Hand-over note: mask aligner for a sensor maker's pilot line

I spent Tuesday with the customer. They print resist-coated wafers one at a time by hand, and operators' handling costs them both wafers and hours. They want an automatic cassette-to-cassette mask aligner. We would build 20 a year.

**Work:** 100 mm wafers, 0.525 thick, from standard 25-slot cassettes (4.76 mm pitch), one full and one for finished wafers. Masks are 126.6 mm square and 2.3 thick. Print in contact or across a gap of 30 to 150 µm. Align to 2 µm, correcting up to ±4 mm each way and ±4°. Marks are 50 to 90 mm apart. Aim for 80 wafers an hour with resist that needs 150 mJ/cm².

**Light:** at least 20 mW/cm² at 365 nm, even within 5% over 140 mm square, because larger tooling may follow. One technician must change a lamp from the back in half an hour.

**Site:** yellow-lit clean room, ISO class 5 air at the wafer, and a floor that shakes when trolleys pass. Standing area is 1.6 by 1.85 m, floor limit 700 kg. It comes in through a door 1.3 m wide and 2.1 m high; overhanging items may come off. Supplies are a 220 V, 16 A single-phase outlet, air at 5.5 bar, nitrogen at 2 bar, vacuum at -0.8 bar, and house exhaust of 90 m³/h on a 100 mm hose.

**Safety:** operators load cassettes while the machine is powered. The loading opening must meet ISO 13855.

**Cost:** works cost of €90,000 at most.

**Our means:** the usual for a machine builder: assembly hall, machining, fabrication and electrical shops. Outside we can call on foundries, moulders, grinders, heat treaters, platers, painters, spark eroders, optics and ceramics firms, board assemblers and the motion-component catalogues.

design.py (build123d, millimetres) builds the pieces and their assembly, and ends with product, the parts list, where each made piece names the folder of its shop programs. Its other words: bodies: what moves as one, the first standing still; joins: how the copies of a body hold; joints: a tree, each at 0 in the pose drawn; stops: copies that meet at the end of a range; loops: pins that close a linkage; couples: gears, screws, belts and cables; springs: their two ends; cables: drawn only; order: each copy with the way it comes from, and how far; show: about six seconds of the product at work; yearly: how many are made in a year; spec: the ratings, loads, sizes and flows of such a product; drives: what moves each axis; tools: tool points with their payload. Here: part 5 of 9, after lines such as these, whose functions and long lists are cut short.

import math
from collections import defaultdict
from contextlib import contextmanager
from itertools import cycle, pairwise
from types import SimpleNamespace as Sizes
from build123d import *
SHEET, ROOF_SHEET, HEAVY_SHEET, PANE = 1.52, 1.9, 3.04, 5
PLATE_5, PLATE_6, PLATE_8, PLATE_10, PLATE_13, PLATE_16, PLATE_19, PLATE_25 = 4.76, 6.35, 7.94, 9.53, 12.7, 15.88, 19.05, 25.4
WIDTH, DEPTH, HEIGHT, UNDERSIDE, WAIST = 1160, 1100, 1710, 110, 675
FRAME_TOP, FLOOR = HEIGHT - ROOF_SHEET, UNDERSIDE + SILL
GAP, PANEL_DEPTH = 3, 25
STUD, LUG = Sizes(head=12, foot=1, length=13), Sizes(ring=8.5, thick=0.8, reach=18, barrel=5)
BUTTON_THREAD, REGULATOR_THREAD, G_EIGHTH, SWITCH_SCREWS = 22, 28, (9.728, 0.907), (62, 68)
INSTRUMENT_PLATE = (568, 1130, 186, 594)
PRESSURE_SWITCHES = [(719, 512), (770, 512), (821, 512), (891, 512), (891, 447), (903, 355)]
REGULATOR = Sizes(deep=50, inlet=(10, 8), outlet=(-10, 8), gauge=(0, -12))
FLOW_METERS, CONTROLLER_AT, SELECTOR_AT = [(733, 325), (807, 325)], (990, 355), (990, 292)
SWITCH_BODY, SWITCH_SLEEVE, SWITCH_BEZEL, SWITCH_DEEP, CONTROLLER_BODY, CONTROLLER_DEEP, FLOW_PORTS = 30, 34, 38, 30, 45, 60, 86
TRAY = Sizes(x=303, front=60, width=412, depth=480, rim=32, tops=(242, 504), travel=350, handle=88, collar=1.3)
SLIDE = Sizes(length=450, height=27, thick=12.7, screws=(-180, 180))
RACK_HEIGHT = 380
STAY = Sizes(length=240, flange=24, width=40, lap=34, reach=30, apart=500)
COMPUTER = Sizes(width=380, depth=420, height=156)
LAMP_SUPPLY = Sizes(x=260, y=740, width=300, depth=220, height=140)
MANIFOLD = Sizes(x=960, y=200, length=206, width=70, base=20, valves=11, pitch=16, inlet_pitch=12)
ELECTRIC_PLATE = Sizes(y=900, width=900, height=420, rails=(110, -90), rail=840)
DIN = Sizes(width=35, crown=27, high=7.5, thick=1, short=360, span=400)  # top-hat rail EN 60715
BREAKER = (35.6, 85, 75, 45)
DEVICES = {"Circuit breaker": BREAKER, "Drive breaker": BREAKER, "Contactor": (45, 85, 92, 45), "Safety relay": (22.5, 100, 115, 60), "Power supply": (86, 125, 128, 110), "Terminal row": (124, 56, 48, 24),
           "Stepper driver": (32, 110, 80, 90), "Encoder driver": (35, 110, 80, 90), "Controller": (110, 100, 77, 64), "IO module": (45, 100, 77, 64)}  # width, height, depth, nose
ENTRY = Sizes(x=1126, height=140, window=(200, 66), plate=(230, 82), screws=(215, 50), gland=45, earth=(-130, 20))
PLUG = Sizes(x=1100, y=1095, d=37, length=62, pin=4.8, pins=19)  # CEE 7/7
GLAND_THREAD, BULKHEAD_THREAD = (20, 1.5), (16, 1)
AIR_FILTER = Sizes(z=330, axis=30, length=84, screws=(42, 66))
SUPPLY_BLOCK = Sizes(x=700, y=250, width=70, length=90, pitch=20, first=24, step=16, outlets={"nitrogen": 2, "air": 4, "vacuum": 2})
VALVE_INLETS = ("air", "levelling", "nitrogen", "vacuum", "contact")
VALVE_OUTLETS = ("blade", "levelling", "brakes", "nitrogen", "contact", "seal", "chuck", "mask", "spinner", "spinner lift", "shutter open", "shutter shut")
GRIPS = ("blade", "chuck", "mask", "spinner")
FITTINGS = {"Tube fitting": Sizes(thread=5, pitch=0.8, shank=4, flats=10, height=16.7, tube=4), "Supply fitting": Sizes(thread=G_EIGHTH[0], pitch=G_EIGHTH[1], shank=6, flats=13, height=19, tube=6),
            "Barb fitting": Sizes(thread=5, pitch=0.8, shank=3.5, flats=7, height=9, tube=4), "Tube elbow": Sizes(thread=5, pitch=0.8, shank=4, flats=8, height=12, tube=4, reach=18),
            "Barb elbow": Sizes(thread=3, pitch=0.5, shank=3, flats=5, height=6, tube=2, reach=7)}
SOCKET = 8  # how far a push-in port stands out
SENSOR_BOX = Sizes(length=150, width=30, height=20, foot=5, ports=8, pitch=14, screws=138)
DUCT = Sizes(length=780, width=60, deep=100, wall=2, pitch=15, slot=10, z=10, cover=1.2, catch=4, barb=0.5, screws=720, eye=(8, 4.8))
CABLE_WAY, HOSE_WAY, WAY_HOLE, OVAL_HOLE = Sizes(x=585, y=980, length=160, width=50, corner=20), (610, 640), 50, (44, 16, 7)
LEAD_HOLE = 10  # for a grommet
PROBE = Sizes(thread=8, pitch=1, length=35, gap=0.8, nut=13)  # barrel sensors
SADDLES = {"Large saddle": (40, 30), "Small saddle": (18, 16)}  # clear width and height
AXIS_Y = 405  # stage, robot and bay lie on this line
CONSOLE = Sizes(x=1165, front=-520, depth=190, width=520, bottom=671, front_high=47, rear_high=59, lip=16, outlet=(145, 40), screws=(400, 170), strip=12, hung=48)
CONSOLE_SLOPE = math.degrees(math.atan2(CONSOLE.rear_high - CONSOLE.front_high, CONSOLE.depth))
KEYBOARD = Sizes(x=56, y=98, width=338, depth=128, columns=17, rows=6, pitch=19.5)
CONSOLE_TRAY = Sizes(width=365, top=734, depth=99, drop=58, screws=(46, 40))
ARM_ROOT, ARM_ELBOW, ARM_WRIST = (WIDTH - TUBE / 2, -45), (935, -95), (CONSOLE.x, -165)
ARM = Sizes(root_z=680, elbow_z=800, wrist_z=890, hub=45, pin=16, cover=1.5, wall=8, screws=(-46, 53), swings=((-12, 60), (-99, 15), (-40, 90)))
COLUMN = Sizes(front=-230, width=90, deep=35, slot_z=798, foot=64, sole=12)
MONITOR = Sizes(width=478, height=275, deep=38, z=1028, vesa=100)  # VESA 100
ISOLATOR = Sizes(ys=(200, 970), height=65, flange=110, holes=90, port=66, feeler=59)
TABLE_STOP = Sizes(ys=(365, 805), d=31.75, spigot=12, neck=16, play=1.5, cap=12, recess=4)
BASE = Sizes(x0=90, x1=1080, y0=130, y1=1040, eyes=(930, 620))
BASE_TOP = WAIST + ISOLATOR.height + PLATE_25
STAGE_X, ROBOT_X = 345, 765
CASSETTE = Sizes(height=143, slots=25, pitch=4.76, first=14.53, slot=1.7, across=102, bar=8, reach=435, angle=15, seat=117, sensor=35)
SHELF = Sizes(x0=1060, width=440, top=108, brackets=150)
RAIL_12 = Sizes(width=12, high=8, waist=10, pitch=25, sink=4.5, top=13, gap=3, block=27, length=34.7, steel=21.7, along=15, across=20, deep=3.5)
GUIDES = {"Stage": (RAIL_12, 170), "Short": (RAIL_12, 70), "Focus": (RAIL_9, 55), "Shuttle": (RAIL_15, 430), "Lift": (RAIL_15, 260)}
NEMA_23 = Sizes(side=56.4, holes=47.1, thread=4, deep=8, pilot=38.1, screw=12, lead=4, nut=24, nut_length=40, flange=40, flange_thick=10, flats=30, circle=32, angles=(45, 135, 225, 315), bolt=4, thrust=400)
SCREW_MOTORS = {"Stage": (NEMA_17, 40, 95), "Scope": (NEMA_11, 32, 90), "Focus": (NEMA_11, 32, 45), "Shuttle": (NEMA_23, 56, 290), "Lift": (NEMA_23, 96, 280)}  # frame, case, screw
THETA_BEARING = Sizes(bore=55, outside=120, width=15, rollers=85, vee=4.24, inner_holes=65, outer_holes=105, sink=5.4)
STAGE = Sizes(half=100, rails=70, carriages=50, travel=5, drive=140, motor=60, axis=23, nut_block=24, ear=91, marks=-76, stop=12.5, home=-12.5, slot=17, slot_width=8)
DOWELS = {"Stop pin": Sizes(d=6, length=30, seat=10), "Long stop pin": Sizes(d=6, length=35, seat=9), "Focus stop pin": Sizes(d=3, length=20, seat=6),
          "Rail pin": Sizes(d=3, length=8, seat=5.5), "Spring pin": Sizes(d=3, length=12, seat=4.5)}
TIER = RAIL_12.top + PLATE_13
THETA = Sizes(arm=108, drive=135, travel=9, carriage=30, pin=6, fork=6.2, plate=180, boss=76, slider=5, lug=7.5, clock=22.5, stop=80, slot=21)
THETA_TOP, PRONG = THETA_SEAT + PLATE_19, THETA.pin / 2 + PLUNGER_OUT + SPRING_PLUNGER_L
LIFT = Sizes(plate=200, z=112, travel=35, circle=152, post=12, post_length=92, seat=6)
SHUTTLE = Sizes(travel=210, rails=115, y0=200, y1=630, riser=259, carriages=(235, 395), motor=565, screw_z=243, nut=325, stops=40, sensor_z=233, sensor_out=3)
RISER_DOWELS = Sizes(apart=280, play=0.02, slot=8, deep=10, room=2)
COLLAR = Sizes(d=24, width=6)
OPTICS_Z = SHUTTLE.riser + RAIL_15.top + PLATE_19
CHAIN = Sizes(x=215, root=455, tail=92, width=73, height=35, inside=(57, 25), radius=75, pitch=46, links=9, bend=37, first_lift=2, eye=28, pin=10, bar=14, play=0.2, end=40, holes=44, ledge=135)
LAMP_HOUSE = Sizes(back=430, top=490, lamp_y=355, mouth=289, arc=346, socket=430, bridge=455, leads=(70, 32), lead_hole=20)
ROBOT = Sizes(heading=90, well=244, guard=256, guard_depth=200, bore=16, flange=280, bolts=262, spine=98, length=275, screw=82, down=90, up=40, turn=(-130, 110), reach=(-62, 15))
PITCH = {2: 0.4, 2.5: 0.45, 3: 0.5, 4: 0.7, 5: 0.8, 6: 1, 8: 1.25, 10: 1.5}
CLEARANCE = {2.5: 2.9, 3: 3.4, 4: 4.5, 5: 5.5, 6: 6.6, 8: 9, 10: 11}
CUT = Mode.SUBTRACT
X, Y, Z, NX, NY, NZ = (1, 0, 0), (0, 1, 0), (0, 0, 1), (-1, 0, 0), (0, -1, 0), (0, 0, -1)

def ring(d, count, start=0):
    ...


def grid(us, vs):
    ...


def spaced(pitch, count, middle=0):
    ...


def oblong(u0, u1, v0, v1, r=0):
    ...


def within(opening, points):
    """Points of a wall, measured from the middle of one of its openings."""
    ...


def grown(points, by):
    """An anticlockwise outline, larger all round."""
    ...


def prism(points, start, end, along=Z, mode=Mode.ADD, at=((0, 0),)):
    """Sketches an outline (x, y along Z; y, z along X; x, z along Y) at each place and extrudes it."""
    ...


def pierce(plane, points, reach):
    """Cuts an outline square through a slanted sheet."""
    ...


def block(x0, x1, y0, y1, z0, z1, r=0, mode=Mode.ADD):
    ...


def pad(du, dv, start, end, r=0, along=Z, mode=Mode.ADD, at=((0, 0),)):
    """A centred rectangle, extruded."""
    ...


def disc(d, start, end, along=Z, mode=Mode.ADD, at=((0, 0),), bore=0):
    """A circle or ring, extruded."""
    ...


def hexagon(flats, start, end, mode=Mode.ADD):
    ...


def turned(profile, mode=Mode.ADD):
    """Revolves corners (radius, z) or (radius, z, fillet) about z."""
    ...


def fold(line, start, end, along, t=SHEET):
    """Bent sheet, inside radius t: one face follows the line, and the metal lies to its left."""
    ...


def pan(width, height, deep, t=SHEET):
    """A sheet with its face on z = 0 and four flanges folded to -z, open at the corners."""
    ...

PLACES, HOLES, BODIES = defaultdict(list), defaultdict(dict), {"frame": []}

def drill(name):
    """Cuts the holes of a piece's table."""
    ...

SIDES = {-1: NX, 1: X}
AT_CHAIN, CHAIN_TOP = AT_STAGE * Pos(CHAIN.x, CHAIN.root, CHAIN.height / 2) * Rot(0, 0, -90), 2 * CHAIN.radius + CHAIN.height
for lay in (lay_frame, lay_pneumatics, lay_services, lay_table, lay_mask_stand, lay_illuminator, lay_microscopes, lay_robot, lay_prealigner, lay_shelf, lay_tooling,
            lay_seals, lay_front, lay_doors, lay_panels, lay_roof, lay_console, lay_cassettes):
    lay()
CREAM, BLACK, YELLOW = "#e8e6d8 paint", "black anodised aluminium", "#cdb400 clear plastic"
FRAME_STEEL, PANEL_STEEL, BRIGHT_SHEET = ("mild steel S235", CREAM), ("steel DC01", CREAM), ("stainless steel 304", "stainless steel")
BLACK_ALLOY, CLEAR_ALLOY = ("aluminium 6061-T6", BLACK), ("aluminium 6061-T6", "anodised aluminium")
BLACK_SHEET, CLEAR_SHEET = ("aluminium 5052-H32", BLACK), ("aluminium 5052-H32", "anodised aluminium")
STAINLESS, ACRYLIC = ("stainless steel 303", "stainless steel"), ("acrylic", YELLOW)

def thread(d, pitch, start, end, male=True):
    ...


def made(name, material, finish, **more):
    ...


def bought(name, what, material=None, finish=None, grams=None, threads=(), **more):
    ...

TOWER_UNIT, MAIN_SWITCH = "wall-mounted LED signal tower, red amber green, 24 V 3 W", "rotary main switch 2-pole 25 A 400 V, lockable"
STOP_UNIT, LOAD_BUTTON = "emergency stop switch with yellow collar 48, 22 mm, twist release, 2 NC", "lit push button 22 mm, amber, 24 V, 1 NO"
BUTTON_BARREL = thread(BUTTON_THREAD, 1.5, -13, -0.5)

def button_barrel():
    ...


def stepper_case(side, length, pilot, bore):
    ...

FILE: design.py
@bought("Main switch handle", MAIN_SWITCH, "PA6", "black plastic", 30)
def make_main_switch_handle():
    with BuildPart() as part:
        disc(10, -10, 18)
        disc(50, 18, 23)
        pad(16, 52, 23, 42, 6)
    return part.part


@bought("Key switch", "key switch 22 mm, 2 positions, 1 NO", "zinc", "chrome", 60, [BUTTON_BARREL])
def make_key_switch():
    with BuildPart() as part:
        button_barrel()
        disc(28, 0, 4)
        disc(18, 4, 12)
        pad(2, 9, 5, 12, mode=CUT)
    return part.part


@bought("Start button", "push button 22 mm, flush, 1 NO", "PA6", "#3c3e42 plastic", 40, [BUTTON_BARREL])
def make_start_button():
    with BuildPart() as part:
        button_barrel()
        disc(30, 0, 9)
        disc(24, 7.5, 9, mode=CUT, bore=22)
    return part.part


@bought("Emergency stop", STOP_UNIT, "PA6", "#e3b70e plastic", 42, [BUTTON_BARREL])
def make_emergency_stop():
    with BuildPart() as part:
        button_barrel()
        turned([(5.05, 0), (24, 0), (24, 3), (15, 5), (15, 14), (5.05, 14)])
    return part.part


@bought("Emergency stop head", STOP_UNIT, "PA6", "#d0303a plastic", 9)
def make_emergency_stop_head():
    with BuildPart() as part:
        turned([(0, 5), (5, 5), (5, 19), (15.5, 19), (15.5, 32, 5), (0, 32)])
    return part.part


@bought("Load button", LOAD_BUTTON, "PA6", "black plastic", 40, [BUTTON_BARREL])
def make_load_button():
    with BuildPart() as part:
        button_barrel()
        disc(28, 0, 8)
    return part.part


@bought("Load button cap", LOAD_BUTTON, "PC", "#b5701f plastic", 3)
def make_load_button_cap():
    with BuildPart() as part:
        disc(22, 8, 13)
    return part.part


@bought("Selector switch", "selector switch 22 mm, 2 positions, 1 NO", "PA6", "black plastic", 45, [BUTTON_BARREL])
def make_selector_switch():
    with BuildPart() as part:
        button_barrel()
        disc(30, 0, 10)
        pad(8, 26, 10, 24, 3)
    return part.part


@bought("Button nut", "fixing nut M22 x 1.5", "PA6", "grey plastic", 4, [thread(BUTTON_THREAD, 1.5, 0, 6, False)])
def make_button_nut():
    with BuildPart() as part:
        hexagon(27, 0, 6)
        disc(BUTTON_THREAD, 0, 6, mode=CUT)
    return part.part


PRESSURE_SWITCH, CONTROLLER_UNIT = "digital pressure switch 30 x 30 with panel adapter, 24 V 1 W", "temperature controller 48 x 48, 24 V 3 W"
FLOW_METER = "variable-area flow meter with needle valve, 0.5 to 5 l/min"


def push_in(tube, face, sense, along=Z, at=((0, 0),)):
    """Push-in ports that stand on a face of a bought unit."""
    disc(tube + 5, *sorted((face, face + sense * SOCKET)), along, at=at, bore=tube)


def readout(body, bezel, deep):
    pad(body, body, -deep, 0)
    pad(bezel, bezel, 0, 6, 2)
    pad(body - 6, body / 2, 5.4, 6, mode=CUT, at=[(0, 5)])
    pad(6, 4, 6, 7, 1, at=grid(spaced(9, 3), [6 - body / 2]))


@bought("Pressure switch", PRESSURE_SWITCH, "PBT", "light grey plastic", 45)
def make_pressure_switch():
    with BuildPart() as part:
        readout(SWITCH_BODY, SWITCH_BODY, SWITCH_DEEP)
        push_in(2, -SWITCH_DEEP, -1)
    return part.part


@bought("Pressure switch clip", PRESSURE_SWITCH, "acetal", "black plastic", 4)
def make_pressure_switch_clip():
    with BuildPart() as part:
        u = SWITCH_SLEEVE / 2
        pad(SWITCH_BEZEL, SWITCH_BEZEL, 0, 6, 2)
        pad(SWITCH_SLEEVE, SWITCH_SLEEVE, -8, 0)
        for side in SIDES:  # barbs that catch behind the plate
            prism([(side * u, -SHEET), (side * (u + 0.6), -SHEET), (side * u, -6)], -5, 5, Y)
        pad(SWITCH_BODY, SWITCH_BODY, 0, 6, 2, mode=CUT)
        pad(SWITCH_BODY + 1.6, SWITCH_BODY, -8, 0, mode=CUT)
    return part.part


@bought("Temperature controller", CONTROLLER_UNIT, "PC", "#2b2c2e plastic", 110)
def make_temperature_controller():
    with BuildPart() as part:
        readout(CONTROLLER_BODY, 48, CONTROLLER_DEEP)
        pad(1, 11, -SHEET - 18.2, -SHEET - 16, mode=CUT, at=grid(spaced(CONTROLLER_BODY, 2), [0]))  # notches for the clip's pawls
    return part.part


@bought("Temperature controller clip", CONTROLLER_UNIT, "acetal", "black plastic", 6)
def make_temperature_controller_clip():
    with BuildPart() as part:
        u = CONTROLLER_BODY / 2 + 0.05
        pad(CONTROLLER_BODY + 8, CONTROLLER_BODY + 8, -4, 0, 2)
        pad(2 * u, 2 * u, -4, 0, mode=CUT)
        for side in SIDES:
            prism([(side * x, z) for x, z in ((u, -4), (u, -16), (u - 0.5, -16), (u, -18), (u + 1.2, -18), (u + 1.2, -4))], -5, 5, Y)
    return part.part


def regulator_body(tube):
    pad(40, 40, -REGULATOR.deep, -SHEET, 4)
    push_in(tube, -REGULATOR.deep, -1, at=[REGULATOR.inlet, REGULATOR.outlet])
    push_in(2, -REGULATOR.deep, -1, at=[REGULATOR.gauge])
    disc(REGULATOR_THREAD, -SHEET, 6)
    turned([(0, 6), (13, 6), (12, 28, 2), (0, 28)])
    disc(4, 12, 28, mode=CUT, at=ring(26.5, 8, 22.5))


@bought("Regulator", "panel regulator for pressure or vacuum, push-in ports 6, 0.7 MPa", "aluminium", "#c4c3ba plastic", 160, [thread(REGULATOR_THREAD, 1, 0, 6)])
def make_regulator():
    with BuildPart() as part:
        regulator_body(FITTINGS["Supply fitting"].tube)
    return part.part


@bought("Branch regulator", "panel regulator for pressure or vacuum, push-in ports 4, 0.7 MPa", "aluminium", "#c4c3ba plastic", 160, [thread(REGULATOR_THREAD, 1, 0, 6)])
def make_branch_regulator():
    with BuildPart() as part:
        regulator_body(FITTINGS["Tube fitting"].tube)
    return part.part


@bought("Regulator nut", "panel nut M28 x 1", "acetal", "#c4c3ba plastic", 3, [thread(REGULATOR_THREAD, 1, 0, 5, False)])
def make_regulator_nut():
    with BuildPart() as part:
        hexagon(32, 0, 5)
        disc(REGULATOR_THREAD, 0, 5, mode=CUT)
    return part.part


@bought("Flow meter", FLOW_METER, "acrylic", "#d9dad8 plastic", 70)
def make_flow_meter():
    with BuildPart() as part:
        pad(20, 110, 0, 16, 2)
        disc(9, -32, 32, Y, at=[(0, 15)])
        disc(18, 16, 19, at=[(0, FLOW_PORTS / 2)], bore=6)
        push_in(4, 0, -1, at=grid([0], spaced(FLOW_PORTS, 2)))
        drill("Flow meter")
    return part.part


@bought("Flow meter knob", FLOW_METER, "acetal", "black plastic", 5)
def make_flow_meter_knob():
    with BuildPart() as part:
        disc(15, 16, 32, at=[(0, -FLOW_PORTS / 2)])
    return part.part


# Trays and electrics

def din_device(name, poles):
    """A device that is clipped to a top-hat rail along x, with a row of terminal screws on each shoulder."""
    width, height, deep, nose = DEVICES[name]
    shoulder = round(deep * 0.65)
    pad(width, height, 2, shoulder)
    pad(width, nose, 2, deep)
    disc(4, shoulder - 3, shoulder, mode=CUT, at=grid(spaced(width / poles, poles), spaced((height + nose) / 2, 2)))
    pad(width, DIN.crown + 3, 2, DIN.high, mode=CUT)
    pad(width, DIN.width, DIN.high - DIN.thick, DIN.high, mode=CUT)


def din_rail(length):
    half = [(DIN.crown / 2, 0), (DIN.crown / 2, DIN.high - DIN.thick), (DIN.width / 2, DIN.high - DIN.thick), (DIN.width / 2, DIN.high), (DIN.crown / 2 - DIN.thick, DIN.high), (DIN.crown / 2 - DIN.thick, DIN.thick)]
    prism(half + [(-y, z) for y, z in half[::-1]], -length / 2, length / 2, X)


@made("Instrument plate", *PANEL_STEEL)
def make_instrument_plate():
    with BuildPart() as part:
        u, v = (INSTRUMENT_PLATE[1] - INSTRUMENT_PLATE[0]) / 2, (INSTRUMENT_PLATE[3] - INSTRUMENT_PLATE[2]) / 2
        fold([(v, -PANEL_DEPTH), (v, 0), (-v, 0), (-v, -PANEL_DEPTH)], -u, u, X)
        pad(SWITCH_SLEEVE + 0.3, SWITCH_SLEEVE + 0.3, -SHEET, 0, mode=CUT, at=within(INSTRUMENT_PLATE, PRESSURE_SWITCHES))
        pad(CONTROLLER_BODY + 0.3, CONTROLLER_BODY + 0.3, -SHEET, 0, mode=CUT, at=within(INSTRUMENT_PLATE, [CONTROLLER_AT]))
        drill("Instrument plate")
    return part.part


@made("Rack side", *PANEL_STEEL)
def make_rack_side():
    with BuildPart() as part:
        pan(TRAY.depth, RACK_HEIGHT, PANEL_DEPTH)
        pad(40, 6, -SHEET, 0, 2, mode=CUT, at=grid(spaced(130, 4), spaced(18, 7, -40)))
        drill("Rack side")
    return part.part


@made("Rack stay", *PANEL_STEEL)
def make_rack_stay():
    with BuildPart() as part:
        high = WAIST - PLATE_5 - FLOOR - RACK_HEIGHT
        fold([(high, -STAY.flange), (high, 0), (0, 0), (0, -STAY.flange)], -STAY.length / 2, STAY.length / 2, X, HEAVY_SHEET)
        drill("Rack stay")
    return part.part


@made("Computer tray", *PANEL_STEEL)
def make_computer_tray():
    with BuildPart() as part:
        pan(TRAY.width, TRAY.depth, TRAY.rim)
        drill("Computer tray")
    return part.part


@made("Controller tray", *PANEL_STEEL)
def make_controller_tray():
    with BuildPart() as part:
        pan(TRAY.width, TRAY.depth, TRAY.rim)
        for h in HOLES["Controller tray"].values():
            if h.kind == "tapped":
                disc(h.d + SHEET, -SHEET - TRAY.collar, -SHEET, at=[tuple(h.at[:2])])  # an extruded collar takes the thread
        drill("Controller tray")
    return part.part


@made("Electric plate", "galvanised steel DX51D", "zinc steel")
def make_electric_plate():
    with BuildPart() as part:
        pan(ELECTRIC_PLATE.width, ELECTRIC_PLATE.height, PANEL_DEPTH, HEAVY_SHEET)
        drill("Electric plate")
    return part.part


@made("Plate stay", "galvanised steel DX51D", "zinc steel")
def make_plate_stay():
    with BuildPart() as part:
        drop = WAIST - PLATE_5 - FLOOR - ELECTRIC_PLATE.height + STAY.lap
        fold([(-drop, 0), (0, 0), (0, STAY.reach)], -STAY.width / 2, STAY.width / 2, X, HEAVY_SHEET)
        drill("Plate stay")
    return part.part


SLIDE_UNIT = "ball bearing slide 27 x 450, travel 350, 25 kg a pair"


@bought("Slide channel", SLIDE_UNIT, "steel", "zinc steel", 240)
def make_slide_channel():
    with BuildPart() as part:
        end = SLIDE.length / 2
        pad(SLIDE.length, SLIDE.height, 2, SLIDE.thick)
        block(-end, end - 3, -9.55, 9.55, 3.95, 8.55, mode=CUT)
        block(-end, end - 3, -6.5, 6.5, 2, 4, mode=CUT)
        block(-end, 6 - end, -2, 2, 7, 9)
        drill("Slide channel")
    return part.part


@bought("Slide runner", SLIDE_UNIT, "steel", "zinc steel", 150)
def make_slide_runner():
    with BuildPart() as part:
        end = SLIDE.length / 2
        block(-end, end - 3, -6, 6, 0, 4)
        block(-end, end - 3, -9.5, 9.5, 4, 8.5)
        block(-end, TRAY.travel + 6 - end, -2.5, 2.5, 6.5, 8.5, mode=CUT)
        drill("Slide runner")
    return part.part


@bought("Tray handle", "bow handle 88 x 28, M4", "stainless steel", "chrome", 45)
def make_tray_handle():
    with BuildPart() as part:
        u = TRAY.handle / 2
        with BuildLine(Plane.XZ):
            FilletPolyline((-u, 0), (-u, 24), (u, 24), (u, 0), radius=10)
        with BuildSketch(), Locations((-u, 0)):
            Circle(4)
        sweep()
        disc(16, 0, 4, at=grid((-u, u), [0]))  # rosettes
        drill("Tray handle")
    return part.part


@bought("Computer", "industrial computer with two camera ports, 230 V 250 W", "steel", "#2a2c2e paint", 11000)
def make_computer():
    with BuildPart() as part:
        pad(COMPUTER.width, COMPUTER.depth, 0, COMPUTER.height, 3)
        front = -COMPUTER.depth / 2
        pad(COMPUTER.width - 40, 4, front, front + 2, along=Y, mode=CUT, at=grid([0], spaced(12, 7, 56)))
        disc(16, front - 2, front, Y, at=[(-100, 135), (-10, 130)])
        drill("Computer")
    return part.part


@bought("Wiring duct", "slotted wiring duct 25 x 36", "PVC", "light grey plastic", 110)
def make_wiring_duct():
    with BuildPart() as part:
        pad(TRAY.width - 40, 25, 0, 36)
        pad(TRAY.width - 40, 21, 2, 36, mode=CUT)
        pad(4, 25, 8, 36, mode=CUT, at=grid(spaced(12, 30), [0]))
        drill("Wiring duct")
    return part.part


@bought("Lamp supply", "mercury lamp supply with igniter, 230 V, 350 W constant power", "steel", "dark grey paint", 9000)
def make_lamp_supply():
    with BuildPart() as part:
        pad(LAMP_SUPPLY.width, LAMP_SUPPLY.depth, 0, LAMP_SUPPLY.height, 3)
        pad(LAMP_SUPPLY.width + 40, LAMP_SUPPLY.depth - 10, 0, 2, 3)
        drill("Lamp supply")
    return part.part


@bought("Valve manifold", "valve manifold, eleven solenoid valves and four vacuum switches, 24 V 0.4 W each", "aluminium", "light grey plastic", 1100)
def make_valve_manifold():
    with BuildPart() as part:
        pad(MANIFOLD.length, MANIFOLD.width, 0, MANIFOLD.base)
        pad(MANIFOLD.pitch - 1, MANIFOLD.width, MANIFOLD.base, 55, at=grid(spaced(MANIFOLD.pitch, MANIFOLD.valves), [0]))
        grips = [x for x, name in zip(spaced(MANIFOLD.pitch, MANIFOLD.valves), VALVE_OUTLETS) if name in GRIPS]
        pad(10, 40, 55, 67, 1, at=grid(grips, [10]))  # the switches that confirm each grip
        push_in(4, -MANIFOLD.length / 2, -1, X, grid(spaced(MANIFOLD.inlet_pitch, len(VALVE_INLETS)), [MANIFOLD.base / 2]))
        push_in(4, MANIFOLD.width / 2, 1, Y, grid(spaced(MANIFOLD.pitch, len(VALVE_OUTLETS)), [MANIFOLD.base / 2]))
        drill("Valve manifold")
    return part.part


@bought("Long DIN rail", "top-hat rail 35 x 7.5, 840 long", "steel", "zinc steel", 290)
def make_long_din_rail():
    with BuildPart() as part:
        din_rail(ELECTRIC_PLATE.rail)
        drill("Long DIN rail")
    return part.part


@bought("Short DIN rail", "top-hat rail 35 x 7.5, 360 long", "steel", "zinc steel", 125)
def make_short_din_rail():
    with BuildPart() as part:
        din_rail(DIN.short)
        drill("Short DIN rail")
    return part.part


def breaker(name):
    din_device(name, 2)
    pad(30, 8, BREAKER[2], BREAKER[2] + 7, 2, at=[(0, 6)])


@bought("Circuit breaker", "circuit breaker 2-pole C6 400 V, rail clip", "PA6-GF30 V0", "light grey plastic", 135)
def make_circuit_breaker():
    with BuildPart() as part:
        breaker("Circuit breaker")
    return part.part

@bought("Drive breaker", "circuit breaker 2-pole C16 400 V, rail clip", "PA6-GF30 V0", "light grey plastic", 135)
def make_drive_breaker():
    with BuildPart() as part:
        breaker("Drive breaker")
    return part.part


@bought("Contactor", "contactor 3-pole 25 A, coil 24 V, rail clip", "PA6-GF30 V0", "dark grey plastic", 380)
def make_contactor():
    with BuildPart() as part:
        din_device("Contactor", 4)
    return part.part


@bought("Safety relay", "safety relay, two channels, 24 V 2 W, rail clip", "PA6", "yellow plastic", 190)
def make_safety_relay():
    with BuildPart() as part:
        din_device("Safety relay", 4)
    return part.part


@bought("Power supply", "power supply 230 V to 24 V 20 A, rail clip", "aluminium", "aluminium", 1500)
def make_power_supply():
    with BuildPart() as part:
        din_device("Power supply", 6)
    return part.part


@bought("Terminal row", "terminal block of twenty ways, 4 mm2, with end stops, rail clip", "PA6", "grey plastic", 220)
def make_terminal_row():
    with BuildPart() as part:
        din_device("Terminal row", 20)
    return part.part


@bought("Stepper driver", "microstep driver 24 V 3 A, rail clip", "aluminium", "black paint", 220)
def make_stepper_driver():
    with BuildPart() as part:
        din_device("Stepper driver", 6)
    return part.part


@bought("Encoder driver", "closed-loop stepper driver 24 V 3 A with absolute encoder input and brake output, rail clip", "aluminium", "black paint", 250)
def make_encoder_driver():
    with BuildPart() as part:
        din_device("Encoder driver", 6)
    return part.part


@bought("Controller", "programmable controller with motion bus, 24 V 12 W, rail clip", "PC", "dark grey plastic", 420)
def make_controller():
    with BuildPart() as part:
        din_device("Controller", 18)
    return part.part


@bought("IO module", "module of 16 inputs and 16 outputs, 24 V 2 W, rail clip", "PC", "dark grey plastic", 190)
def make_io_module():
    with BuildPart() as part:
        din_device("IO module", 8)
    return part.part


# Supplies and ways

def grommet(length, width, corner, sheet, wall=3, lip=4, barb=0):
    """Lines an opening in a sheet whose face is z = 0."""
    def ply(grow, start, end, mode=Mode.ADD):
        if length == 2 * corner:
            disc(length + 2 * grow, start, end, mode=mode)
        else:
            pad(length + 2 * grow, width + 2 * grow, start, end, corner + grow, mode=mode)

    ply(0, -sheet, 0)
    ply(lip, 0, 2)
    ply(barb or lip, -sheet - 2, -sheet)
    ply(-wall, -sheet - 2, 2, CUT)


def straight_fitting(name):
    size = FITTINGS[name]
    disc(size.thread, -size.shank, 0)
    hexagon(size.flats, 0, size.shank)
    disc(size.flats - 1, 0, size.height - 2)
    disc(size.tube + 3, 0, size.height)
    disc(size.tube, size.shank, size.height, mode=CUT)
    disc(size.tube - 1.5, -size.shank, size.shank, mode=CUT)


def fitting_thread(name):
    return [thread(FITTINGS[name].thread, FITTINGS[name].pitch, -FITTINGS[name].shank, 0)]


def cable_saddle(name):
    width, height = SADDLES[name]
    pad(20, width + 4, 0, 1.5, 2)
    pad(width + 3, height + 3, -3, 3, 3, X, at=[(0, height / 2 + 1.5)])
    pad(width, height, -3, 3, 1.5, X, CUT, [(0, height / 2 + 1.5)])


@made("Gland plate", *CLEAR_ALLOY)
def make_gland_plate():
    with BuildPart() as part:
        pad(*ENTRY.plate, -PLATE_6, 0, 8)
        drill("Gland plate")
    return part.part


@bought("Mains plug", "earthed mains plug CEE 7/7, 250 V 16 A", "PVC", "black plastic", 70)
def make_mains_plug():
    with BuildPart() as part:
        turned([(0, 0), (8, 0), (PLUG.d / 2, PLUG.length / 2, 10), (PLUG.d / 2, PLUG.length), (0, PLUG.length)])
        disc(PLUG.pin, PLUG.length, PLUG.length + PLUG.pins, at=ring(PLUG.pins, 2))
    return part.part


@bought("Cable gland", "cable gland M20 x 1.5, cable 7 to 13 mm, nylon, IP68", "PA6", "black plastic", 12, [thread(*GLAND_THREAD, -9, 0)])
def make_cable_gland():
    with BuildPart() as part:
        turned([(0, -9), (GLAND_THREAD[0] / 2, -9), (GLAND_THREAD[0] / 2, 10), (12, 10), (12, 27, 5), (0, 27)])
        hexagon(25, 0, 5)
        hexagon(25, 10, 20)
        disc(12, -9, 27, mode=CUT)
    return part.part


@bought("Bulkhead union", "push-in bulkhead fitting M16 x 1, tube 8 outside and 6 inside, 10 bar", "brass", "nickel", 35, [thread(*BULKHEAD_THREAD, -16, 0)])
def make_bulkhead_union():
    with BuildPart() as part:
        disc(BULKHEAD_THREAD[0], -16, 0)
        hexagon(19, 0, 8)
        disc(13, -20, 16)
        turned([(0, -20), (3, -20), (3, -8), (2, -8), (2, 0), (4, 0), (4, 16), (0, 16)], CUT)
    return part.part


@bought("Air filter", "air filter 5 micron with lockable shut-off valve and bracket, push-in 6, 10 bar", "aluminium", "light grey paint", 420)
def make_air_filter():
    with BuildPart() as part:
        u, top = AIR_FILTER.length / 2, AIR_FILTER.screws[1] + 10
        block(-15, 15, -20, top, 0, 2, 3)
        pad(20, 40, 0, AIR_FILTER.axis)
        pad(40, 40, -u, u, 4, X, at=[(0, AIR_FILTER.axis)])
        disc(36, -95, -20, Y, at=[(u / 2, AIR_FILTER.axis)])  # bowl
        fillet(part.edges().group_by(Axis.Y)[0], 12)
        disc(10, -110, -95, Y, at=[(u / 2, AIR_FILTER.axis)])  # drain
        disc(30, 20, 32, Y, at=[(-u / 2, AIR_FILTER.axis)])
        pad(10, 38, 32, 46, 4, Y, at=[(-u / 2, AIR_FILTER.axis)])  # shut-off knob
        for side in SIDES:
            push_in(6, side * u, side, X, [(0, AIR_FILTER.axis)])
        drill("Air filter")
    return part.part


@made("Supply block", *CLEAR_ALLOY)
def make_supply_block():
    with BuildPart() as part:
        block(-SUPPLY_BLOCK.width / 2, SUPPLY_BLOCK.width / 2, -SUPPLY_BLOCK.length, 0, -PLATE_25, 0, 3)
        drill("Supply block")  # three galleries, G1/8 inlets and M5 outlets
    return part.part


@bought("Supply fitting", "push-in pneumatic fitting G1/8, 6 mm tube, straight, 10 bar", "brass", "nickel", 12, fitting_thread("Supply fitting"))
def make_supply_fitting():
    with BuildPart() as part:
        straight_fitting("Supply fitting")
    return part.part


@bought("Tube fitting", "push-in pneumatic fitting M5, 4 mm tube, straight, 10 bar", "brass", "nickel", 6, fitting_thread("Tube fitting"))
def make_tube_fitting():
    with BuildPart() as part:
        straight_fitting("Tube fitting")
    return part.part


@bought("Barb fitting", "barb fitting M5 for tube 4 x 2.5, 10 bar", "brass", "nickel", 1.5, fitting_thread("Barb fitting"))
def make_barb_fitting():
    with BuildPart() as part:
        size = FITTINGS["Barb fitting"]
        turned([(0, -size.shank), (size.thread / 2, -size.shank), (size.thread / 2, 3), (1.4, 3), (1.4, 6), (1.8, 6), (1.25, size.height), (0, size.height)])
        hexagon(size.flats, 0, 3)
        disc(1.8, -size.shank, size.height, mode=CUT)
    return part.part


def elbow_fitting(name, body):
    size = FITTINGS[name]
    disc(size.thread, -size.shank, size.height)
    hexagon(size.flats, 0, size.height / 3)
    disc(body, -body / 2, size.reach, X, at=[(0, size.height)])
    disc(size.tube * 0.6, -size.shank, size.height, mode=CUT)
    disc(size.tube * 0.7, -size.tube / 2, size.reach, X, CUT, [(0, size.height)])


@bought("Tube elbow", "push-in elbow M5, 4 mm tube, swivelling, 10 bar", "brass", "nickel", 7, fitting_thread("Tube elbow"))
def make_tube_elbow():
    with BuildPart() as part:
        elbow_fitting("Tube elbow", 10.5)
    return part.part


@bought("Barb elbow", "swivelling barb elbow M3 for tube 2 x 1.2, 10 bar", "brass", "nickel", 1.2, fitting_thread("Barb elbow"))
def make_barb_elbow():
    with BuildPart() as part:
        elbow_fitting("Barb elbow", 4)
    return part.part


HOME_SENSOR = "inductive sensor M8 x 35 with lock nut, flush, 2 mm on all metals, PNP 24 V"
# Where each sensor's face and tail lie, from the seat of its lock nut
PROBES = {**{name: (gap - PROBE.gap, gap - PROBE.gap - PROBE.length) for name, gap in (("Home sensor", RAIL_12.top), ("Z home sensor", LIFT.z - THETA_TOP))},
          **{name: (-sunk, PROBE.length - sunk) for name, sunk in (("Lamp door sensor", PLATE_5), ("Shutter sensor", PLATE_10 + 2 - PROBE.gap), ("Cassette sensor", PLATE_13 + CASSETTE.seat - SHELF.top - PROBE.gap),
                                                                  ("Shuttle home sensor", PLATE_25 + SHUTTLE.sensor_out))}, "Dose sensor": (-8, 40)}


def probe_barrel(name):
    disc(PROBE.thread, *sorted(PROBES[name]))
    hexagon(PROBE.nut, 0, 4)


def probe_thread(name):
    return [thread(PROBE.thread, PROBE.pitch, *sorted(PROBES[name]))]


@bought("Home sensor", HOME_SENSOR, "stainless steel", "stainless steel", 14, probe_thread("Home sensor"))
def make_home_sensor():
    with BuildPart() as part:
        probe_barrel("Home sensor")
    return part.part


@bought("Z home sensor", HOME_SENSOR, "stainless steel", "stainless steel", 14, probe_thread("Z home sensor"))
def make_z_home_sensor():
    with BuildPart() as part:
        probe_barrel("Z home sensor")
    return part.part


@bought("Shuttle home sensor", HOME_SENSOR, "stainless steel", "stainless steel", 14, probe_thread("Shuttle home sensor"))
def make_shuttle_home_sensor():
    with BuildPart() as part:
        probe_barrel("Shuttle home sensor")
    return part.part


@bought("Lamp door sensor", "fail-safe inductive sensor M8 x 35 with lock nut, 2 mm on all metals, 24 V", "stainless steel", "stainless steel", 14, probe_thread("Lamp door sensor"))
def make_lamp_door_sensor():
    with BuildPart() as part:
        probe_barrel("Lamp door sensor")
    return part.part


@bought("Shutter sensor", "fail-safe inductive sensor M8 x 35 with lock nut, 1.5 mm on all metals, 24 V", "stainless steel", "stainless steel", 14, probe_thread("Shutter sensor"))
def make_shutter_sensor():
    with BuildPart() as part:
        probe_barrel("Shutter sensor")
    return part.part


@bought("Thermal cutout", "bimetal thermal cut-out, opens at 70 C, reset by hand, stud M4, 24 V 2 A", "brass", "nickel", 8, [thread(4, PITCH[4], -6, 0)])
def make_thermal_cutout():
    with BuildPart() as part:
        disc(4, -6, 0)
        hexagon(17, 0, 3)
        disc(16, 3, 14)
    return part.part


@bought("Cassette sensor", "diffuse light sensor M8 x 35 with lock nut, 0 to 20 mm, PNP 24 V", "stainless steel", "stainless steel", 14, probe_thread("Cassette sensor"))
def make_cassette_sensor():
    with BuildPart() as part:
        probe_barrel("Cassette sensor")
    return part.part


@bought("Dose sensor", "UV photodiode probe M8 x 48, 365 nm, 24 V, 4 to 20 mA", "stainless steel", "stainless steel", 14, probe_thread("Dose sensor"))
def make_dose_sensor():
    with BuildPart() as part:
        disc(PROBE.thread, *PROBES["Dose sensor"])
    return part.part


@bought("Stop collar", "narrow shaft collar 12 x 24 x 6, tapped M4", "steel", "blackened steel", 15)
def make_stop_collar():
    with BuildPart() as part:
        disc(COLLAR.d, -COLLAR.width, 0, bore=NEMA_23.screw)
        drill("Stop collar")
    return part.part


def buffer(height):
    turned([(0, -8), (2.5, -8), (2.5, 0), (7, 0), (7, height, 2), (0, height)])


@bought("Long buffer", "rubber buffer 14 x 28, stud M5", "rubber PU", "black rubber", 8, [thread(5, PITCH[5], -8, 0)])
def make_long_buffer():
    with BuildPart() as part:
        buffer(28)
    return part.part


@bought("Short buffer", "rubber buffer 14 x 12, stud M5", "rubber PU", "black rubber", 5, [thread(5, PITCH[5], -8, 0)])
def make_short_buffer():
    with BuildPart() as part:
        buffer(12)
    return part.part


@bought("Sensor box", "passive junction box, eight M8 sockets, 24 V", "PBT", "dark grey plastic", 110)
def make_sensor_box():
    with BuildPart() as part:
        pad(SENSOR_BOX.length, SENSOR_BOX.width, 0, SENSOR_BOX.foot, 4)
        pad(SENSOR_BOX.screws - 14, SENSOR_BOX.width, 0, SENSOR_BOX.height - 4, 2)
        disc(9, 0, SENSOR_BOX.height, at=grid(spaced(SENSOR_BOX.pitch, SENSOR_BOX.ports), [0]))
        drill("Sensor box")
    return part.part


@bought("Main duct", "slotted wiring duct 60 x 100, 780 long", "PVC", "light grey plastic", 420)
def make_main_duct():
    with BuildPart() as part:
        pad(DUCT.length, DUCT.width, 0, DUCT.deep)
        pad(DUCT.length, DUCT.width - 2 * DUCT.wall, DUCT.wall, DUCT.deep, mode=CUT)
        pad(DUCT.slot, DUCT.width, 6, DUCT.deep, mode=CUT, at=grid(spaced(DUCT.pitch, DUCT.length // DUCT.pitch - 1), [0]))
        for x, length in ((0, 11 * DUCT.pitch), (-23 * DUCT.pitch, 3 * DUCT.pitch)):  # fingers broken out under the cable way and the mains terminals
            pad(length + DUCT.slot, 2 * DUCT.wall, 6, DUCT.deep, mode=CUT, at=[(x, DUCT.width / 2)])
        pad(DUCT.length, 2 * DUCT.barb + 0.2, DUCT.deep - DUCT.catch - 2.2, DUCT.deep - DUCT.catch, mode=CUT, at=grid([0], spaced(DUCT.width, 2)))  # grooves for the cover
        pad(*DUCT.eye, 0, DUCT.wall, DUCT.eye[1] / 2, mode=CUT, at=grid(spaced(DUCT.screws, 2), [0]))  # the outer screws stand in slots of its floor
        drill("Main duct")
    return part.part


@bought("Duct cover", "snap-on cover for a wiring duct 60 wide, 780 long", "PVC", "light grey plastic", 105)
def make_duct_cover():
    with BuildPart() as part:
        v = DUCT.width / 2 + 0.05
        half = [(v, 0), (v, -DUCT.catch), (v - DUCT.barb, -DUCT.catch), (v, -DUCT.catch - 2), (v + DUCT.cover, -DUCT.catch - 2), (v + DUCT.cover, DUCT.cover)]
        prism(half + [(-y, z) for y, z in half[::-1]], -DUCT.length / 2, DUCT.length / 2, X)
    return part.part


@bought("Earth lug", "uninsulated ring cable lug M4 for 2.5 mm2, 22 long", "copper", "tin", 1)
def make_earth_lug():
    with BuildPart() as part:
        disc(LUG.ring, 0, LUG.thick)
        block(0, 10, -2, 2, 0, LUG.thick)
        disc(LUG.barrel, 8, LUG.reach, X, at=[(0, LUG.barrel / 2 + 0.2)])
        drill("Earth lug")
    return part.part


@bought("Round grommet", "rubber grommet for a 50 mm hole, 50 x 44, 4.8 mm panel", "rubber EPDM", "black rubber", 7)
def make_round_grommet():
    with BuildPart() as part:
        grommet(WAY_HOLE, WAY_HOLE, WAY_HOLE / 2, PLATE_5)
    return part.part


@bought("Lamp grommet", "silicone push-in grommet for a 20 mm hole, 20 x 14, 4.8 mm panel", "silicone", "black rubber", 2)
def make_lamp_grommet():
    with BuildPart() as part:
        grommet(LAMP_HOUSE.lead_hole, LAMP_HOUSE.lead_hole, LAMP_HOUSE.lead_hole / 2, PLATE_5, 3, 2.5, 0.7)
    return part.part


@bought("Lead grommet", "rubber grommet for a 10 mm hole, bore 5, 1.5 mm panel", "rubber", "black rubber", 1)
def make_lead_grommet():
    with BuildPart() as part:
        grommet(LEAD_HOLE, LEAD_HOLE, LEAD_HOLE / 2, SHEET, 2.5, 2, 0.7)
    return part.part


@bought("Cable way grommet", "rubber grommet strip for a 4.8 mm panel, 390 long", "rubber EPDM", "black rubber", 17)
def make_cable_way_grommet():
    with BuildPart() as part:
        grommet(CABLE_WAY.length, CABLE_WAY.width, CABLE_WAY.corner, PLATE_5, 2)
    return part.part


@bought("Oval grommet", "oval rubber grommet 44 x 16, 1.5 mm panel", "rubber EPDM", "black rubber", 2)
def make_oval_grommet():
    with BuildPart() as part:
        grommet(*OVAL_HOLE, SHEET, 2, 2.5)
    return part.part


@bought("Large saddle", "self-adhesive cable saddle 40 x 30", "PA6", "white plastic", 3)
def make_large_saddle():
    with BuildPart() as part:
        cable_saddle("Large saddle")
    return part.part


@bought("Small saddle", "self-adhesive cable saddle 18 x 16", "PA6", "white plastic", 1.3)
def make_small_saddle():
    with BuildPart() as part:
        cable_saddle("Small saddle")
    return part.part


CHAIN_UNIT = "drag chain 25 x 57, bend radius 75, nine links and two end brackets"


def chain_cheeks(length, eye=True, pin=True):
    """The side plates of a link: they butt below when the chain is straight, and above when it has its least radius."""
    h, inner, outer = CHAIN.height / 2, CHAIN.inside[0] / 2, CHAIN.width / 2
    play, split, shoulder = CHAIN.play, (inner + outer) / 2, h * math.tan(math.radians(CHAIN.bend / 2))
    for side in SIDES:
        prism([(play, -h), (length - play, -h), (length - play, 0), (length - shoulder, h), (shoulder, h), (play, 0)], side * inner, side * outer, Y)
        if eye:
            disc(CHAIN.eye + 2 * play, side * inner, side * (split + play), Y, CUT)
            disc(CHAIN.eye, side * (split + play), side * outer, Y)
            disc(CHAIN.pin + play, side * split, side * outer, Y, CUT)
        if pin:
            disc(CHAIN.eye + 2 * play, side * split, side * outer, Y, CUT, [(length, 0)])
            disc(CHAIN.eye, side * inner, side * split, Y, at=[(length, 0)])
            disc(CHAIN.pin, side * split, side * outer, Y, at=[(length, 0)])


def chain_bar(start, end, side):
    block(start, end, -CHAIN.inside[0] / 2, CHAIN.inside[0] / 2, side * CHAIN.inside[1] / 2, side * CHAIN.height / 2)


@bought("Chain foot", CHAIN_UNIT, "PA6-GF30", "black plastic", 40)
def make_chain_foot():
    with BuildPart() as part:
        chain_cheeks(CHAIN.end, eye=False)
        chain_bar(CHAIN.play, CHAIN.end - CHAIN.bar, -1)
        drill("Chain foot")
    return part.part


@bought("Chain link", CHAIN_UNIT, "PA6-GF30", "black plastic", 44)
def make_chain_link():
    with BuildPart() as part:
        chain_cheeks(CHAIN.pitch)
        for side in SIDES:
            chain_bar(*spaced(CHAIN.bar, 2, CHAIN.pitch / 2), side)
    return part.part


@bought("Chain head", CHAIN_UNIT, "PA6-GF30", "black plastic", 40)
def make_chain_head():
    with BuildPart() as part:
        chain_cheeks(CHAIN.end, pin=False)
        chain_bar(CHAIN.bar, CHAIN.end - CHAIN.play, -1)
        drill("Chain head")  # brass inserts
    return part.part


@made("Chain bracket", *BLACK_SHEET)
def make_chain_bracket():
    with BuildPart() as part:
        sole, middle_line = CHAIN_TOP + PLATE_19 / 2 - OPTICS_Z, CHAIN.x - CHAIN.ledge - HEAVY_SHEET
        fold([(sole, middle_line + CHAIN.width / 2), (sole, -HEAVY_SHEET), (PLATE_19 / 2, -HEAVY_SHEET)], -CHAIN.end / 2, CHAIN.end / 2, X, HEAVY_SHEET)
        drill("Chain bracket")
    return part.part


# Console

ARM_UNIT, MONITOR_UNIT = "wall-mounted monitor and keyboard arm with friction pivots, 16 kg", "monitor 21 inch, VESA 100, 230 V 25 W"


@bought("Arm bracket", ARM_UNIT, "aluminium", CREAM, 350)
def make_arm_bracket():
    with BuildPart() as part:
        wall = -ARM_ROOT[1]
        block(-22, 22, wall - ARM.wall, wall, ARM.screws[0] - 10, ARM.screws[1] + 10)
        prism([(-22, wall), (-22, -22, 21), (22, -22, 21), (22, wall)], -35, 0)
        disc(ARM.pin, 0, ARM.hub)
        drill("Arm bracket")
    return part.part


def lower_beam(grow=0):
    """The lower link between its hubs, or a shape larger all round."""
    length, rise = math.dist(ARM_ROOT, ARM_ELBOW), ARM.elbow_z - ARM.root_z
    under, over = [(0, 2), (25, 2), (length - 40, rise - 42, 30), (length, rise - 42)], [(length, rise - 5), (length - 100, rise - 5, 40), (12, ARM.hub), (0, ARM.hub)]
    with BuildPart(mode=Mode.PRIVATE) as beam:
        prism([(x, z + side * grow, *r) for side, edge in ((-1, under), (1, over)) for x, z, *r in edge], -12 - grow, 12 + grow, Y)
    return beam.part


@bought("Lower link", ARM_UNIT, "aluminium", "white paint", 620)
def make_lower_link():
    with BuildPart() as part:
        length, rise = math.dist(ARM_ROOT, ARM_ELBOW), ARM.elbow_z - ARM.root_z
        add(lower_beam())
        disc(44, 0, ARM.hub)
        disc(31, rise - ARM.hub, rise, at=[(length, 0)])
        disc(ARM.pin, rise, rise + ARM.hub, at=[(length, 0)])
        disc(ARM.pin + 0.06, 0, ARM.hub, mode=CUT)
    return part.part


@bought("Link cover", ARM_UNIT, "ABS", "#4a4b48 plastic", 30)
def make_link_cover():
    with BuildPart() as part:
        add(lower_beam(ARM.cover))
        block(ARM.hub, math.dist(ARM_ROOT, ARM_ELBOW) - 18, -ARM.hub, ARM.hub, 0, ARM.elbow_z - ARM.root_z, mode=Mode.INTERSECT)
        add(lower_beam(), mode=CUT)
    return part.part


@bought("Upper link", ARM_UNIT, "aluminium", "polished aluminium", 700)
def make_upper_link():
    with BuildPart() as part:
        length, rise = math.dist(ARM_ELBOW, ARM_WRIST), ARM.wrist_z - ARM.elbow_z
        beam = [(0, 5), (55, 5, 40), (length - 70, rise - 42, 40), (length, rise - 42), (length, rise - 2), (length - 70, rise - 2, 40), (55, 47, 40), (0, 47)]
        prism(beam, -12, 12, Y)
        for y in (-12, 9):
            prism([p[:2] for p in grown(beam, -7)], y, y + 3, Y, CUT)
        disc(38, 0, 4)
        disc(30, 0, 52)
        disc(44, rise - ARM.hub, rise, at=[(length, 0)])
        disc(ARM.pin + 0.06, 0, ARM.hub + 1, mode=CUT)
        disc(ARM.pin + 0.06, rise - ARM.hub, rise, mode=CUT, at=[(length, 0)])
    return part.part


@bought("Monitor column", ARM_UNIT, "aluminium", "#f2f2f2 paint", 1400)
def make_monitor_column():
    with BuildPart() as part:
        front, foot, screen = COLUMN.front - ARM_WRIST[1], CONSOLE_TRAY.top - PLATE_5 - COLUMN.sole - ARM.wrist_z, MONITOR.z - ARM.wrist_z
        block(-COLUMN.width / 2, COLUMN.width / 2, front, front + COLUMN.deep, foot, screen + 40, 6)
        block(-COLUMN.width / 2, COLUMN.width / 2, front - COLUMN.foot, front + COLUMN.deep, foot, foot + COLUMN.sole, 6)
        pad(MONITOR.vesa + 20, MONITOR.vesa + 20, front, front + 4, 8, Y, at=[(0, screen)])
        prism([(-22, front + COLUMN.deep), (22, front + COLUMN.deep), (22, 22, 21), (-22, 22, 21)], 0, 35)
        disc(ARM.pin, -ARM.hub, 0)
        pad(14, 50, front, front + COLUMN.deep, 6, Y, CUT, [(0, COLUMN.slot_z - ARM.wrist_z)])  # cable slot
        drill("Monitor column")
    return part.part


@bought("Monitor", MONITOR_UNIT, "ABS", "#303238 plastic", 2400)
def make_monitor():
    with BuildPart() as part:
        pad(MONITOR.width, MONITOR.height, MONITOR.deep - 14, MONITOR.deep, 3)
        pad(300, 180, 0, MONITOR.deep - 14, 20)
        pad(MONITOR.width - 10, MONITOR.height - 20, MONITOR.deep - 2, MONITOR.deep, mode=CUT, at=[(0, 5)])
        drill("Monitor")
    return part.part


@bought("Monitor screen", MONITOR_UNIT, "PC", "#cfdcd8 plastic", 500)
def make_monitor_screen():
    with BuildPart() as part:
        pad(MONITOR.width - 10, MONITOR.height - 20, MONITOR.deep - 2, MONITOR.deep - 0.5, at=[(0, 5)])
    return part.part


@made("Console shell", *PANEL_STEEL)
def make_console_shell():
    with BuildPart() as part:
        u, back = CONSOLE.width / 2 - SHEET, CONSOLE.depth
        fold([(back - CONSOLE.lip, 0), (back, 0), (back, CONSOLE.rear_high), (0, CONSOLE.front_high), (0, 0), (CONSOLE.lip, 0)], -u, u, X)
        desk = Plane(Pos(0, 0, CONSOLE.front_high) * Rot(CONSOLE_SLOPE, 0, 0))
        pierce(desk, oblong(*spaced(KEYBOARD.width, 2, KEYBOARD.x), *spaced(KEYBOARD.depth - 6, 2, KEYBOARD.y), 2), 2)
        drill("Console shell")
    return part.part


@made("Console end", *PANEL_STEEL)
def make_console_end():
    with BuildPart() as part:
        prism([(y, z, 2 * SHEET) for y, z in ((0, 0), (CONSOLE.depth, 0), (CONSOLE.depth, CONSOLE.rear_high), (0, CONSOLE.front_high))], 0, SHEET)
    return part.part


@made("Console strip", *FRAME_STEEL)
def make_console_strip():
    with BuildPart() as part:
        pad(CONSOLE.screws[0] + 20, CONSOLE.strip, 0, HEAVY_SHEET, 2)  # takes the floor's screws
        drill("Console strip")
    return part.part


@made("Console floor", *PANEL_STEEL)
def make_console_floor():
    with BuildPart() as part:
        pad(CONSOLE.width - 4, CONSOLE.depth - 6, -SHEET, 0, 3)
        pad(*OVAL_HOLE[:2], -SHEET, 0, OVAL_HOLE[2], mode=CUT, at=[(CONSOLE.outlet[0], CONSOLE.outlet[1] - CONSOLE.depth / 2)])  # the keyboard's lead leaves here
        drill("Console floor")
    return part.part


@made("Console tray", "mild steel S235", "#f2f2f2 paint")
def make_console_tray():
    with BuildPart() as part:
        fold([(CONSOLE_TRAY.depth, 0), (0, 0), (0, -CONSOLE_TRAY.drop)], -CONSOLE_TRAY.width / 2, CONSOLE_TRAY.width / 2, X, PLATE_5)
        drill("Console tray")
    return part.part


@bought("Keyboard", "panel-mount keyboard, USB, 5 V", "ABS", "#dcd9cc plastic", 600)
def make_keyboard():
    with BuildPart() as part:
        pad(KEYBOARD.width + 28, KEYBOARD.depth + 12, -3, 0, 4)
        pad(KEYBOARD.width - 4, KEYBOARD.depth - 10, -14, -3)
        pad(KEYBOARD.pitch - 4.5, KEYBOARD.pitch - 4.5, 0, 6, at=grid(spaced(KEYBOARD.pitch, KEYBOARD.columns), spaced(KEYBOARD.pitch, KEYBOARD.rows)))
        drill("Keyboard")
    return part.part


@bought("Joystick", "two-axis joystick 22 mm with boot, 5 V", "PA6", "black plastic", 90, [BUTTON_BARREL])
def make_joystick():
    with BuildPart() as part:
        button_barrel()
        turned([(0, 0), (27, 0), (27, 5, 2), (19, 7), (15, 22), (7, 30), (7, 34), (14, 42, 4), (15, 78, 10), (0, 78)])
    return part.part


# Isolated table and alignment stage

def motor_unit(kind):
    size, case, screw = SCREW_MOTORS[kind]
    return f"ball screw stepper motor {size.side:g} x {case}{' with brake' * (kind == 'Lift')}{', absolute encoder' * (kind in ('Lift', 'Scope', 'Focus'))}, screw {size.screw} x {size.lead}, {screw} long, 24 V"


def motor_case(kind):
    size, case, _ = SCREW_MOTORS[kind]
    stepper_case(size.side, case, size.pilot, size.screw)


def motor_screw(kind):
    size, _, length = SCREW_MOTORS[kind]
    r = size.screw / 2
    turned([(0, -15), (r, -15), (r, length - 0.8), (r - 0.8, length), (0, length)])


def motor_nut(kind):
    size = SCREW_MOTORS[kind][0]
    disc(size.flange, -size.flange_thick, 0)
    pad(size.flange + 1, size.flats, -size.flange_thick, 0, mode=Mode.INTERSECT)
    disc(size.nut, 0, size.nut_length - size.flange_thick)
    disc(size.screw + 0.1, -size.flange_thick, size.nut_length, mode=CUT)


def guide_unit(kind):
    return f"profile rail and carriage miniature {GUIDES[kind][0].width}, standard, {GUIDES[kind][1]} long"


def rail_section(kind, play=0, mode=Mode.ADD):
    size, length = GUIDES[kind]
    w, n, h = size.width / 2 + play, size.waist / 2 + play, size.high
    half = [(w, 0), (w, h * 0.45), (n, h * 0.58), (n, h * 0.68), (w, h * 0.8), (w, h + play)]
    prism(half + [(-y, z) for y, z in half[::-1]], -length / 2, length / 2, X, mode)


def carriage_block(kind):
    size = GUIDES[kind][0]
    pad(size.steel, size.block, size.gap, size.top)
    pad(size.length, size.block - 1, size.gap, size.top - 0.5)
    rail_section(kind, 0.05, CUT)


@bought("Air isolator", "self-levelling pneumatic isolator 100 x 65 with height valve, 20 to 90 kg, M10, two self-sealing push-in ports", "rubber NR", "dark grey rubber", 1100)
def make_air_isolator():
    with BuildPart() as part:
        u = ISOLATOR.flange / 2
        prism([(-u, -u, 8), (u, -u, u), (u, u, 8), (-u, u, u)], 0, 5)
        pleats = [p for k in range(3) for p in ((44, 20 + 12 * k), (52, 26 + 12 * k, 3))]
        turned([(0, 5), (50, 5), (50, 20), *pleats, (44, 56), (48, 56), (48, ISOLATOR.height), (0, ISOLATOR.height)])
        block(40, ISOLATOR.port, -12, 12, 5, 18)  # the height valve, whose feeler keeps the table level as the shuttle moves
        disc(4, 18, ISOLATOR.height - 3, at=[(ISOLATOR.feeler, 0)])
        disc(12, ISOLATOR.height - 3, ISOLATOR.height, at=[(ISOLATOR.feeler, 0)])
        push_in(4, ISOLATOR.port, 1, X, grid(spaced(12, 2), [12]))
        drill("Air isolator")
    return part.part


@made("Table stop", *FRAME_STEEL)
def make_table_stop():
    with BuildPart() as part:
        disc(TABLE_STOP.spigot, -4, 0)
        disc(TABLE_STOP.d, 0, ISOLATOR.height - TABLE_STOP.play)
        disc(TABLE_STOP.neck, 0, BASE_TOP - WAIST + TABLE_STOP.play)
        chamfer(part.edges().group_by(Axis.Z)[-1], 1)
        drill("Table stop")
    return part.part


@made("Table stop cap", *STAINLESS)
def make_table_stop_cap():
    with BuildPart() as part:
        disc(TABLE_STOP.d, 0, TABLE_STOP.cap, bore=CLEARANCE[8])
        disc(TABLE_STOP.neck + 1, TABLE_STOP.cap - TABLE_STOP.recess, TABLE_STOP.cap, mode=CUT)  # goes over the neck when the table is locked
    return part.part


@made("Base plate", *BLACK_ALLOY)
def make_base_plate():
    with BuildPart() as part:
        pad(BASE.x1 - BASE.x0, BASE.y1 - BASE.y0, -PLATE_25, 0, 15)
        disc(ROBOT.well, -PLATE_25, 0, mode=CUT, at=[(ROBOT_X - (BASE.x0 + BASE.x1) / 2, AXIS_Y - (BASE.y0 + BASE.y1) / 2)])
        pad(CABLE_WAY.length, CABLE_WAY.width, -PLATE_25, 0, CABLE_WAY.corner, mode=CUT, at=[(CABLE_WAY.x - (BASE.x0 + BASE.x1) / 2, CABLE_WAY.y - (BASE.y0 + BASE.y1) / 2)])
        drill("Base plate")
    return part.part


@made("Riser", *BLACK_ALLOY)
def make_riser():
    with BuildPart() as part:
        pad(PLATE_25, SHUTTLE.y1 - SHUTTLE.y0, 0, SHUTTLE.riser)
        pad(220, SHUTTLE.riser - 110, -PLATE_25 / 2, PLATE_25 / 2, 25, X, CUT, [(0, SHUTTLE.riser / 2)])
        width = DOWELS["Stop pin"].d + RISER_DOWELS.play
        pad(width, RISER_DOWELS.slot, 0, RISER_DOWELS.deep, width / 2, mode=CUT, at=[(0, RISER_DOWELS.apart / 2)])  # for the rear dowel
        drill("Riser")
    return part.part


def stage_marks(turn):
    """The slot for the stop pin, and the window whose edge the home sensor finds."""
    with BuildSketch() as marks, Locations(Rot(0, 0, turn)):
        with Locations((STAGE.marks, STAGE.stop), (STAGE.marks, STAGE.home)):
            SlotOverall(STAGE.slot, STAGE.slot_width)
    extrude(marks.sketch, amount=PLATE_13, mode=CUT)


@made("X table", *BLACK_ALLOY)
def make_x_table():
    with BuildPart() as part:
        h, ear = STAGE.half, STAGE.drive + 36
        prism([(-h, -h, 5), (h, -h, 5), (h, h, 5), (-h, h, 5), (-h, STAGE.motor + 8, 9), (-ear, STAGE.motor + 8, 5), (-ear, STAGE.motor - 22, 5), (-h, STAGE.motor - 22, 9)], 0, PLATE_13)
        disc(80, 0, PLATE_13, mode=CUT)
        stage_marks(0)
        drill("X table")
    return part.part


@made("Y table", *BLACK_ALLOY)
def make_y_table():
    with BuildPart() as part:
        h, ear, wide = STAGE.half, THETA.drive + 36, 70
        prism([(-h, -h, 5), (h, -h, 5), (h, h, 5), (wide, h, 9), (wide, ear, 5), (-wide, ear, 5), (-wide, h, 9), (-h, h, 5)], 0, PLATE_13)
        disc(THETA_BEARING.rollers + 6, 0, PLATE_13, mode=CUT)
        stage_marks(-90)
        drill("Y table")
    return part.part


@made("Stage motor bracket", *BLACK_ALLOY)
def make_stage_motor_bracket():
    with BuildPart() as part:
        prism([(-33, 0), (33, 0), (33, 10), (22, 10), (22, 2 * STAGE.axis), (-22, 2 * STAGE.axis), (-22, 10), (-33, 10)], 0, PLATE_13, X)
        drill("Stage motor bracket")
    return part.part


@made("Stage nut block", *BLACK_ALLOY)
def make_stage_nut_block():
    with BuildPart() as part:
        ledge, edge = TIER - STAGE.axis, STAGE.drive - STAGE.half
        prism([(-16, -13), (edge - 6, -13), (edge - 6, ledge, 6), (edge + 18, ledge), (edge + 18, ledge + 10), (-16, ledge + 10)], -STAGE.nut_block / 2, STAGE.nut_block / 2, X)
        drill("Stage nut block")
    return part.part


@made("Theta slider", *BLACK_ALLOY)
def make_theta_slider():
    with BuildPart() as part:
        lug = THETA.arm - THETA.drive
        prism([(-THETA.carriage - 14, -15), (-8, -15, 6), (-8, lug - 8, 4), (8, lug - 8, 4), (8, 15), (-THETA.carriage - 14, 15)], 0, THETA.slider)
        prism([(-8, 0), (-8, lug - 8, 4), (8, lug - 8, 4), (8, 0)], 0, THETA.lug)
        pad(16, 30, 0, 2 * (STAGE.axis - RAIL_12.top))
        disc(THETA.pin - 0.02, 0, THETA.lug, mode=CUT, at=[(0, lug)])
        drill("Theta slider")
    return part.part


PLUNGER_UNIT = "spring plunger M8 x 22, pin, socket, steel, 10 to 38 N"
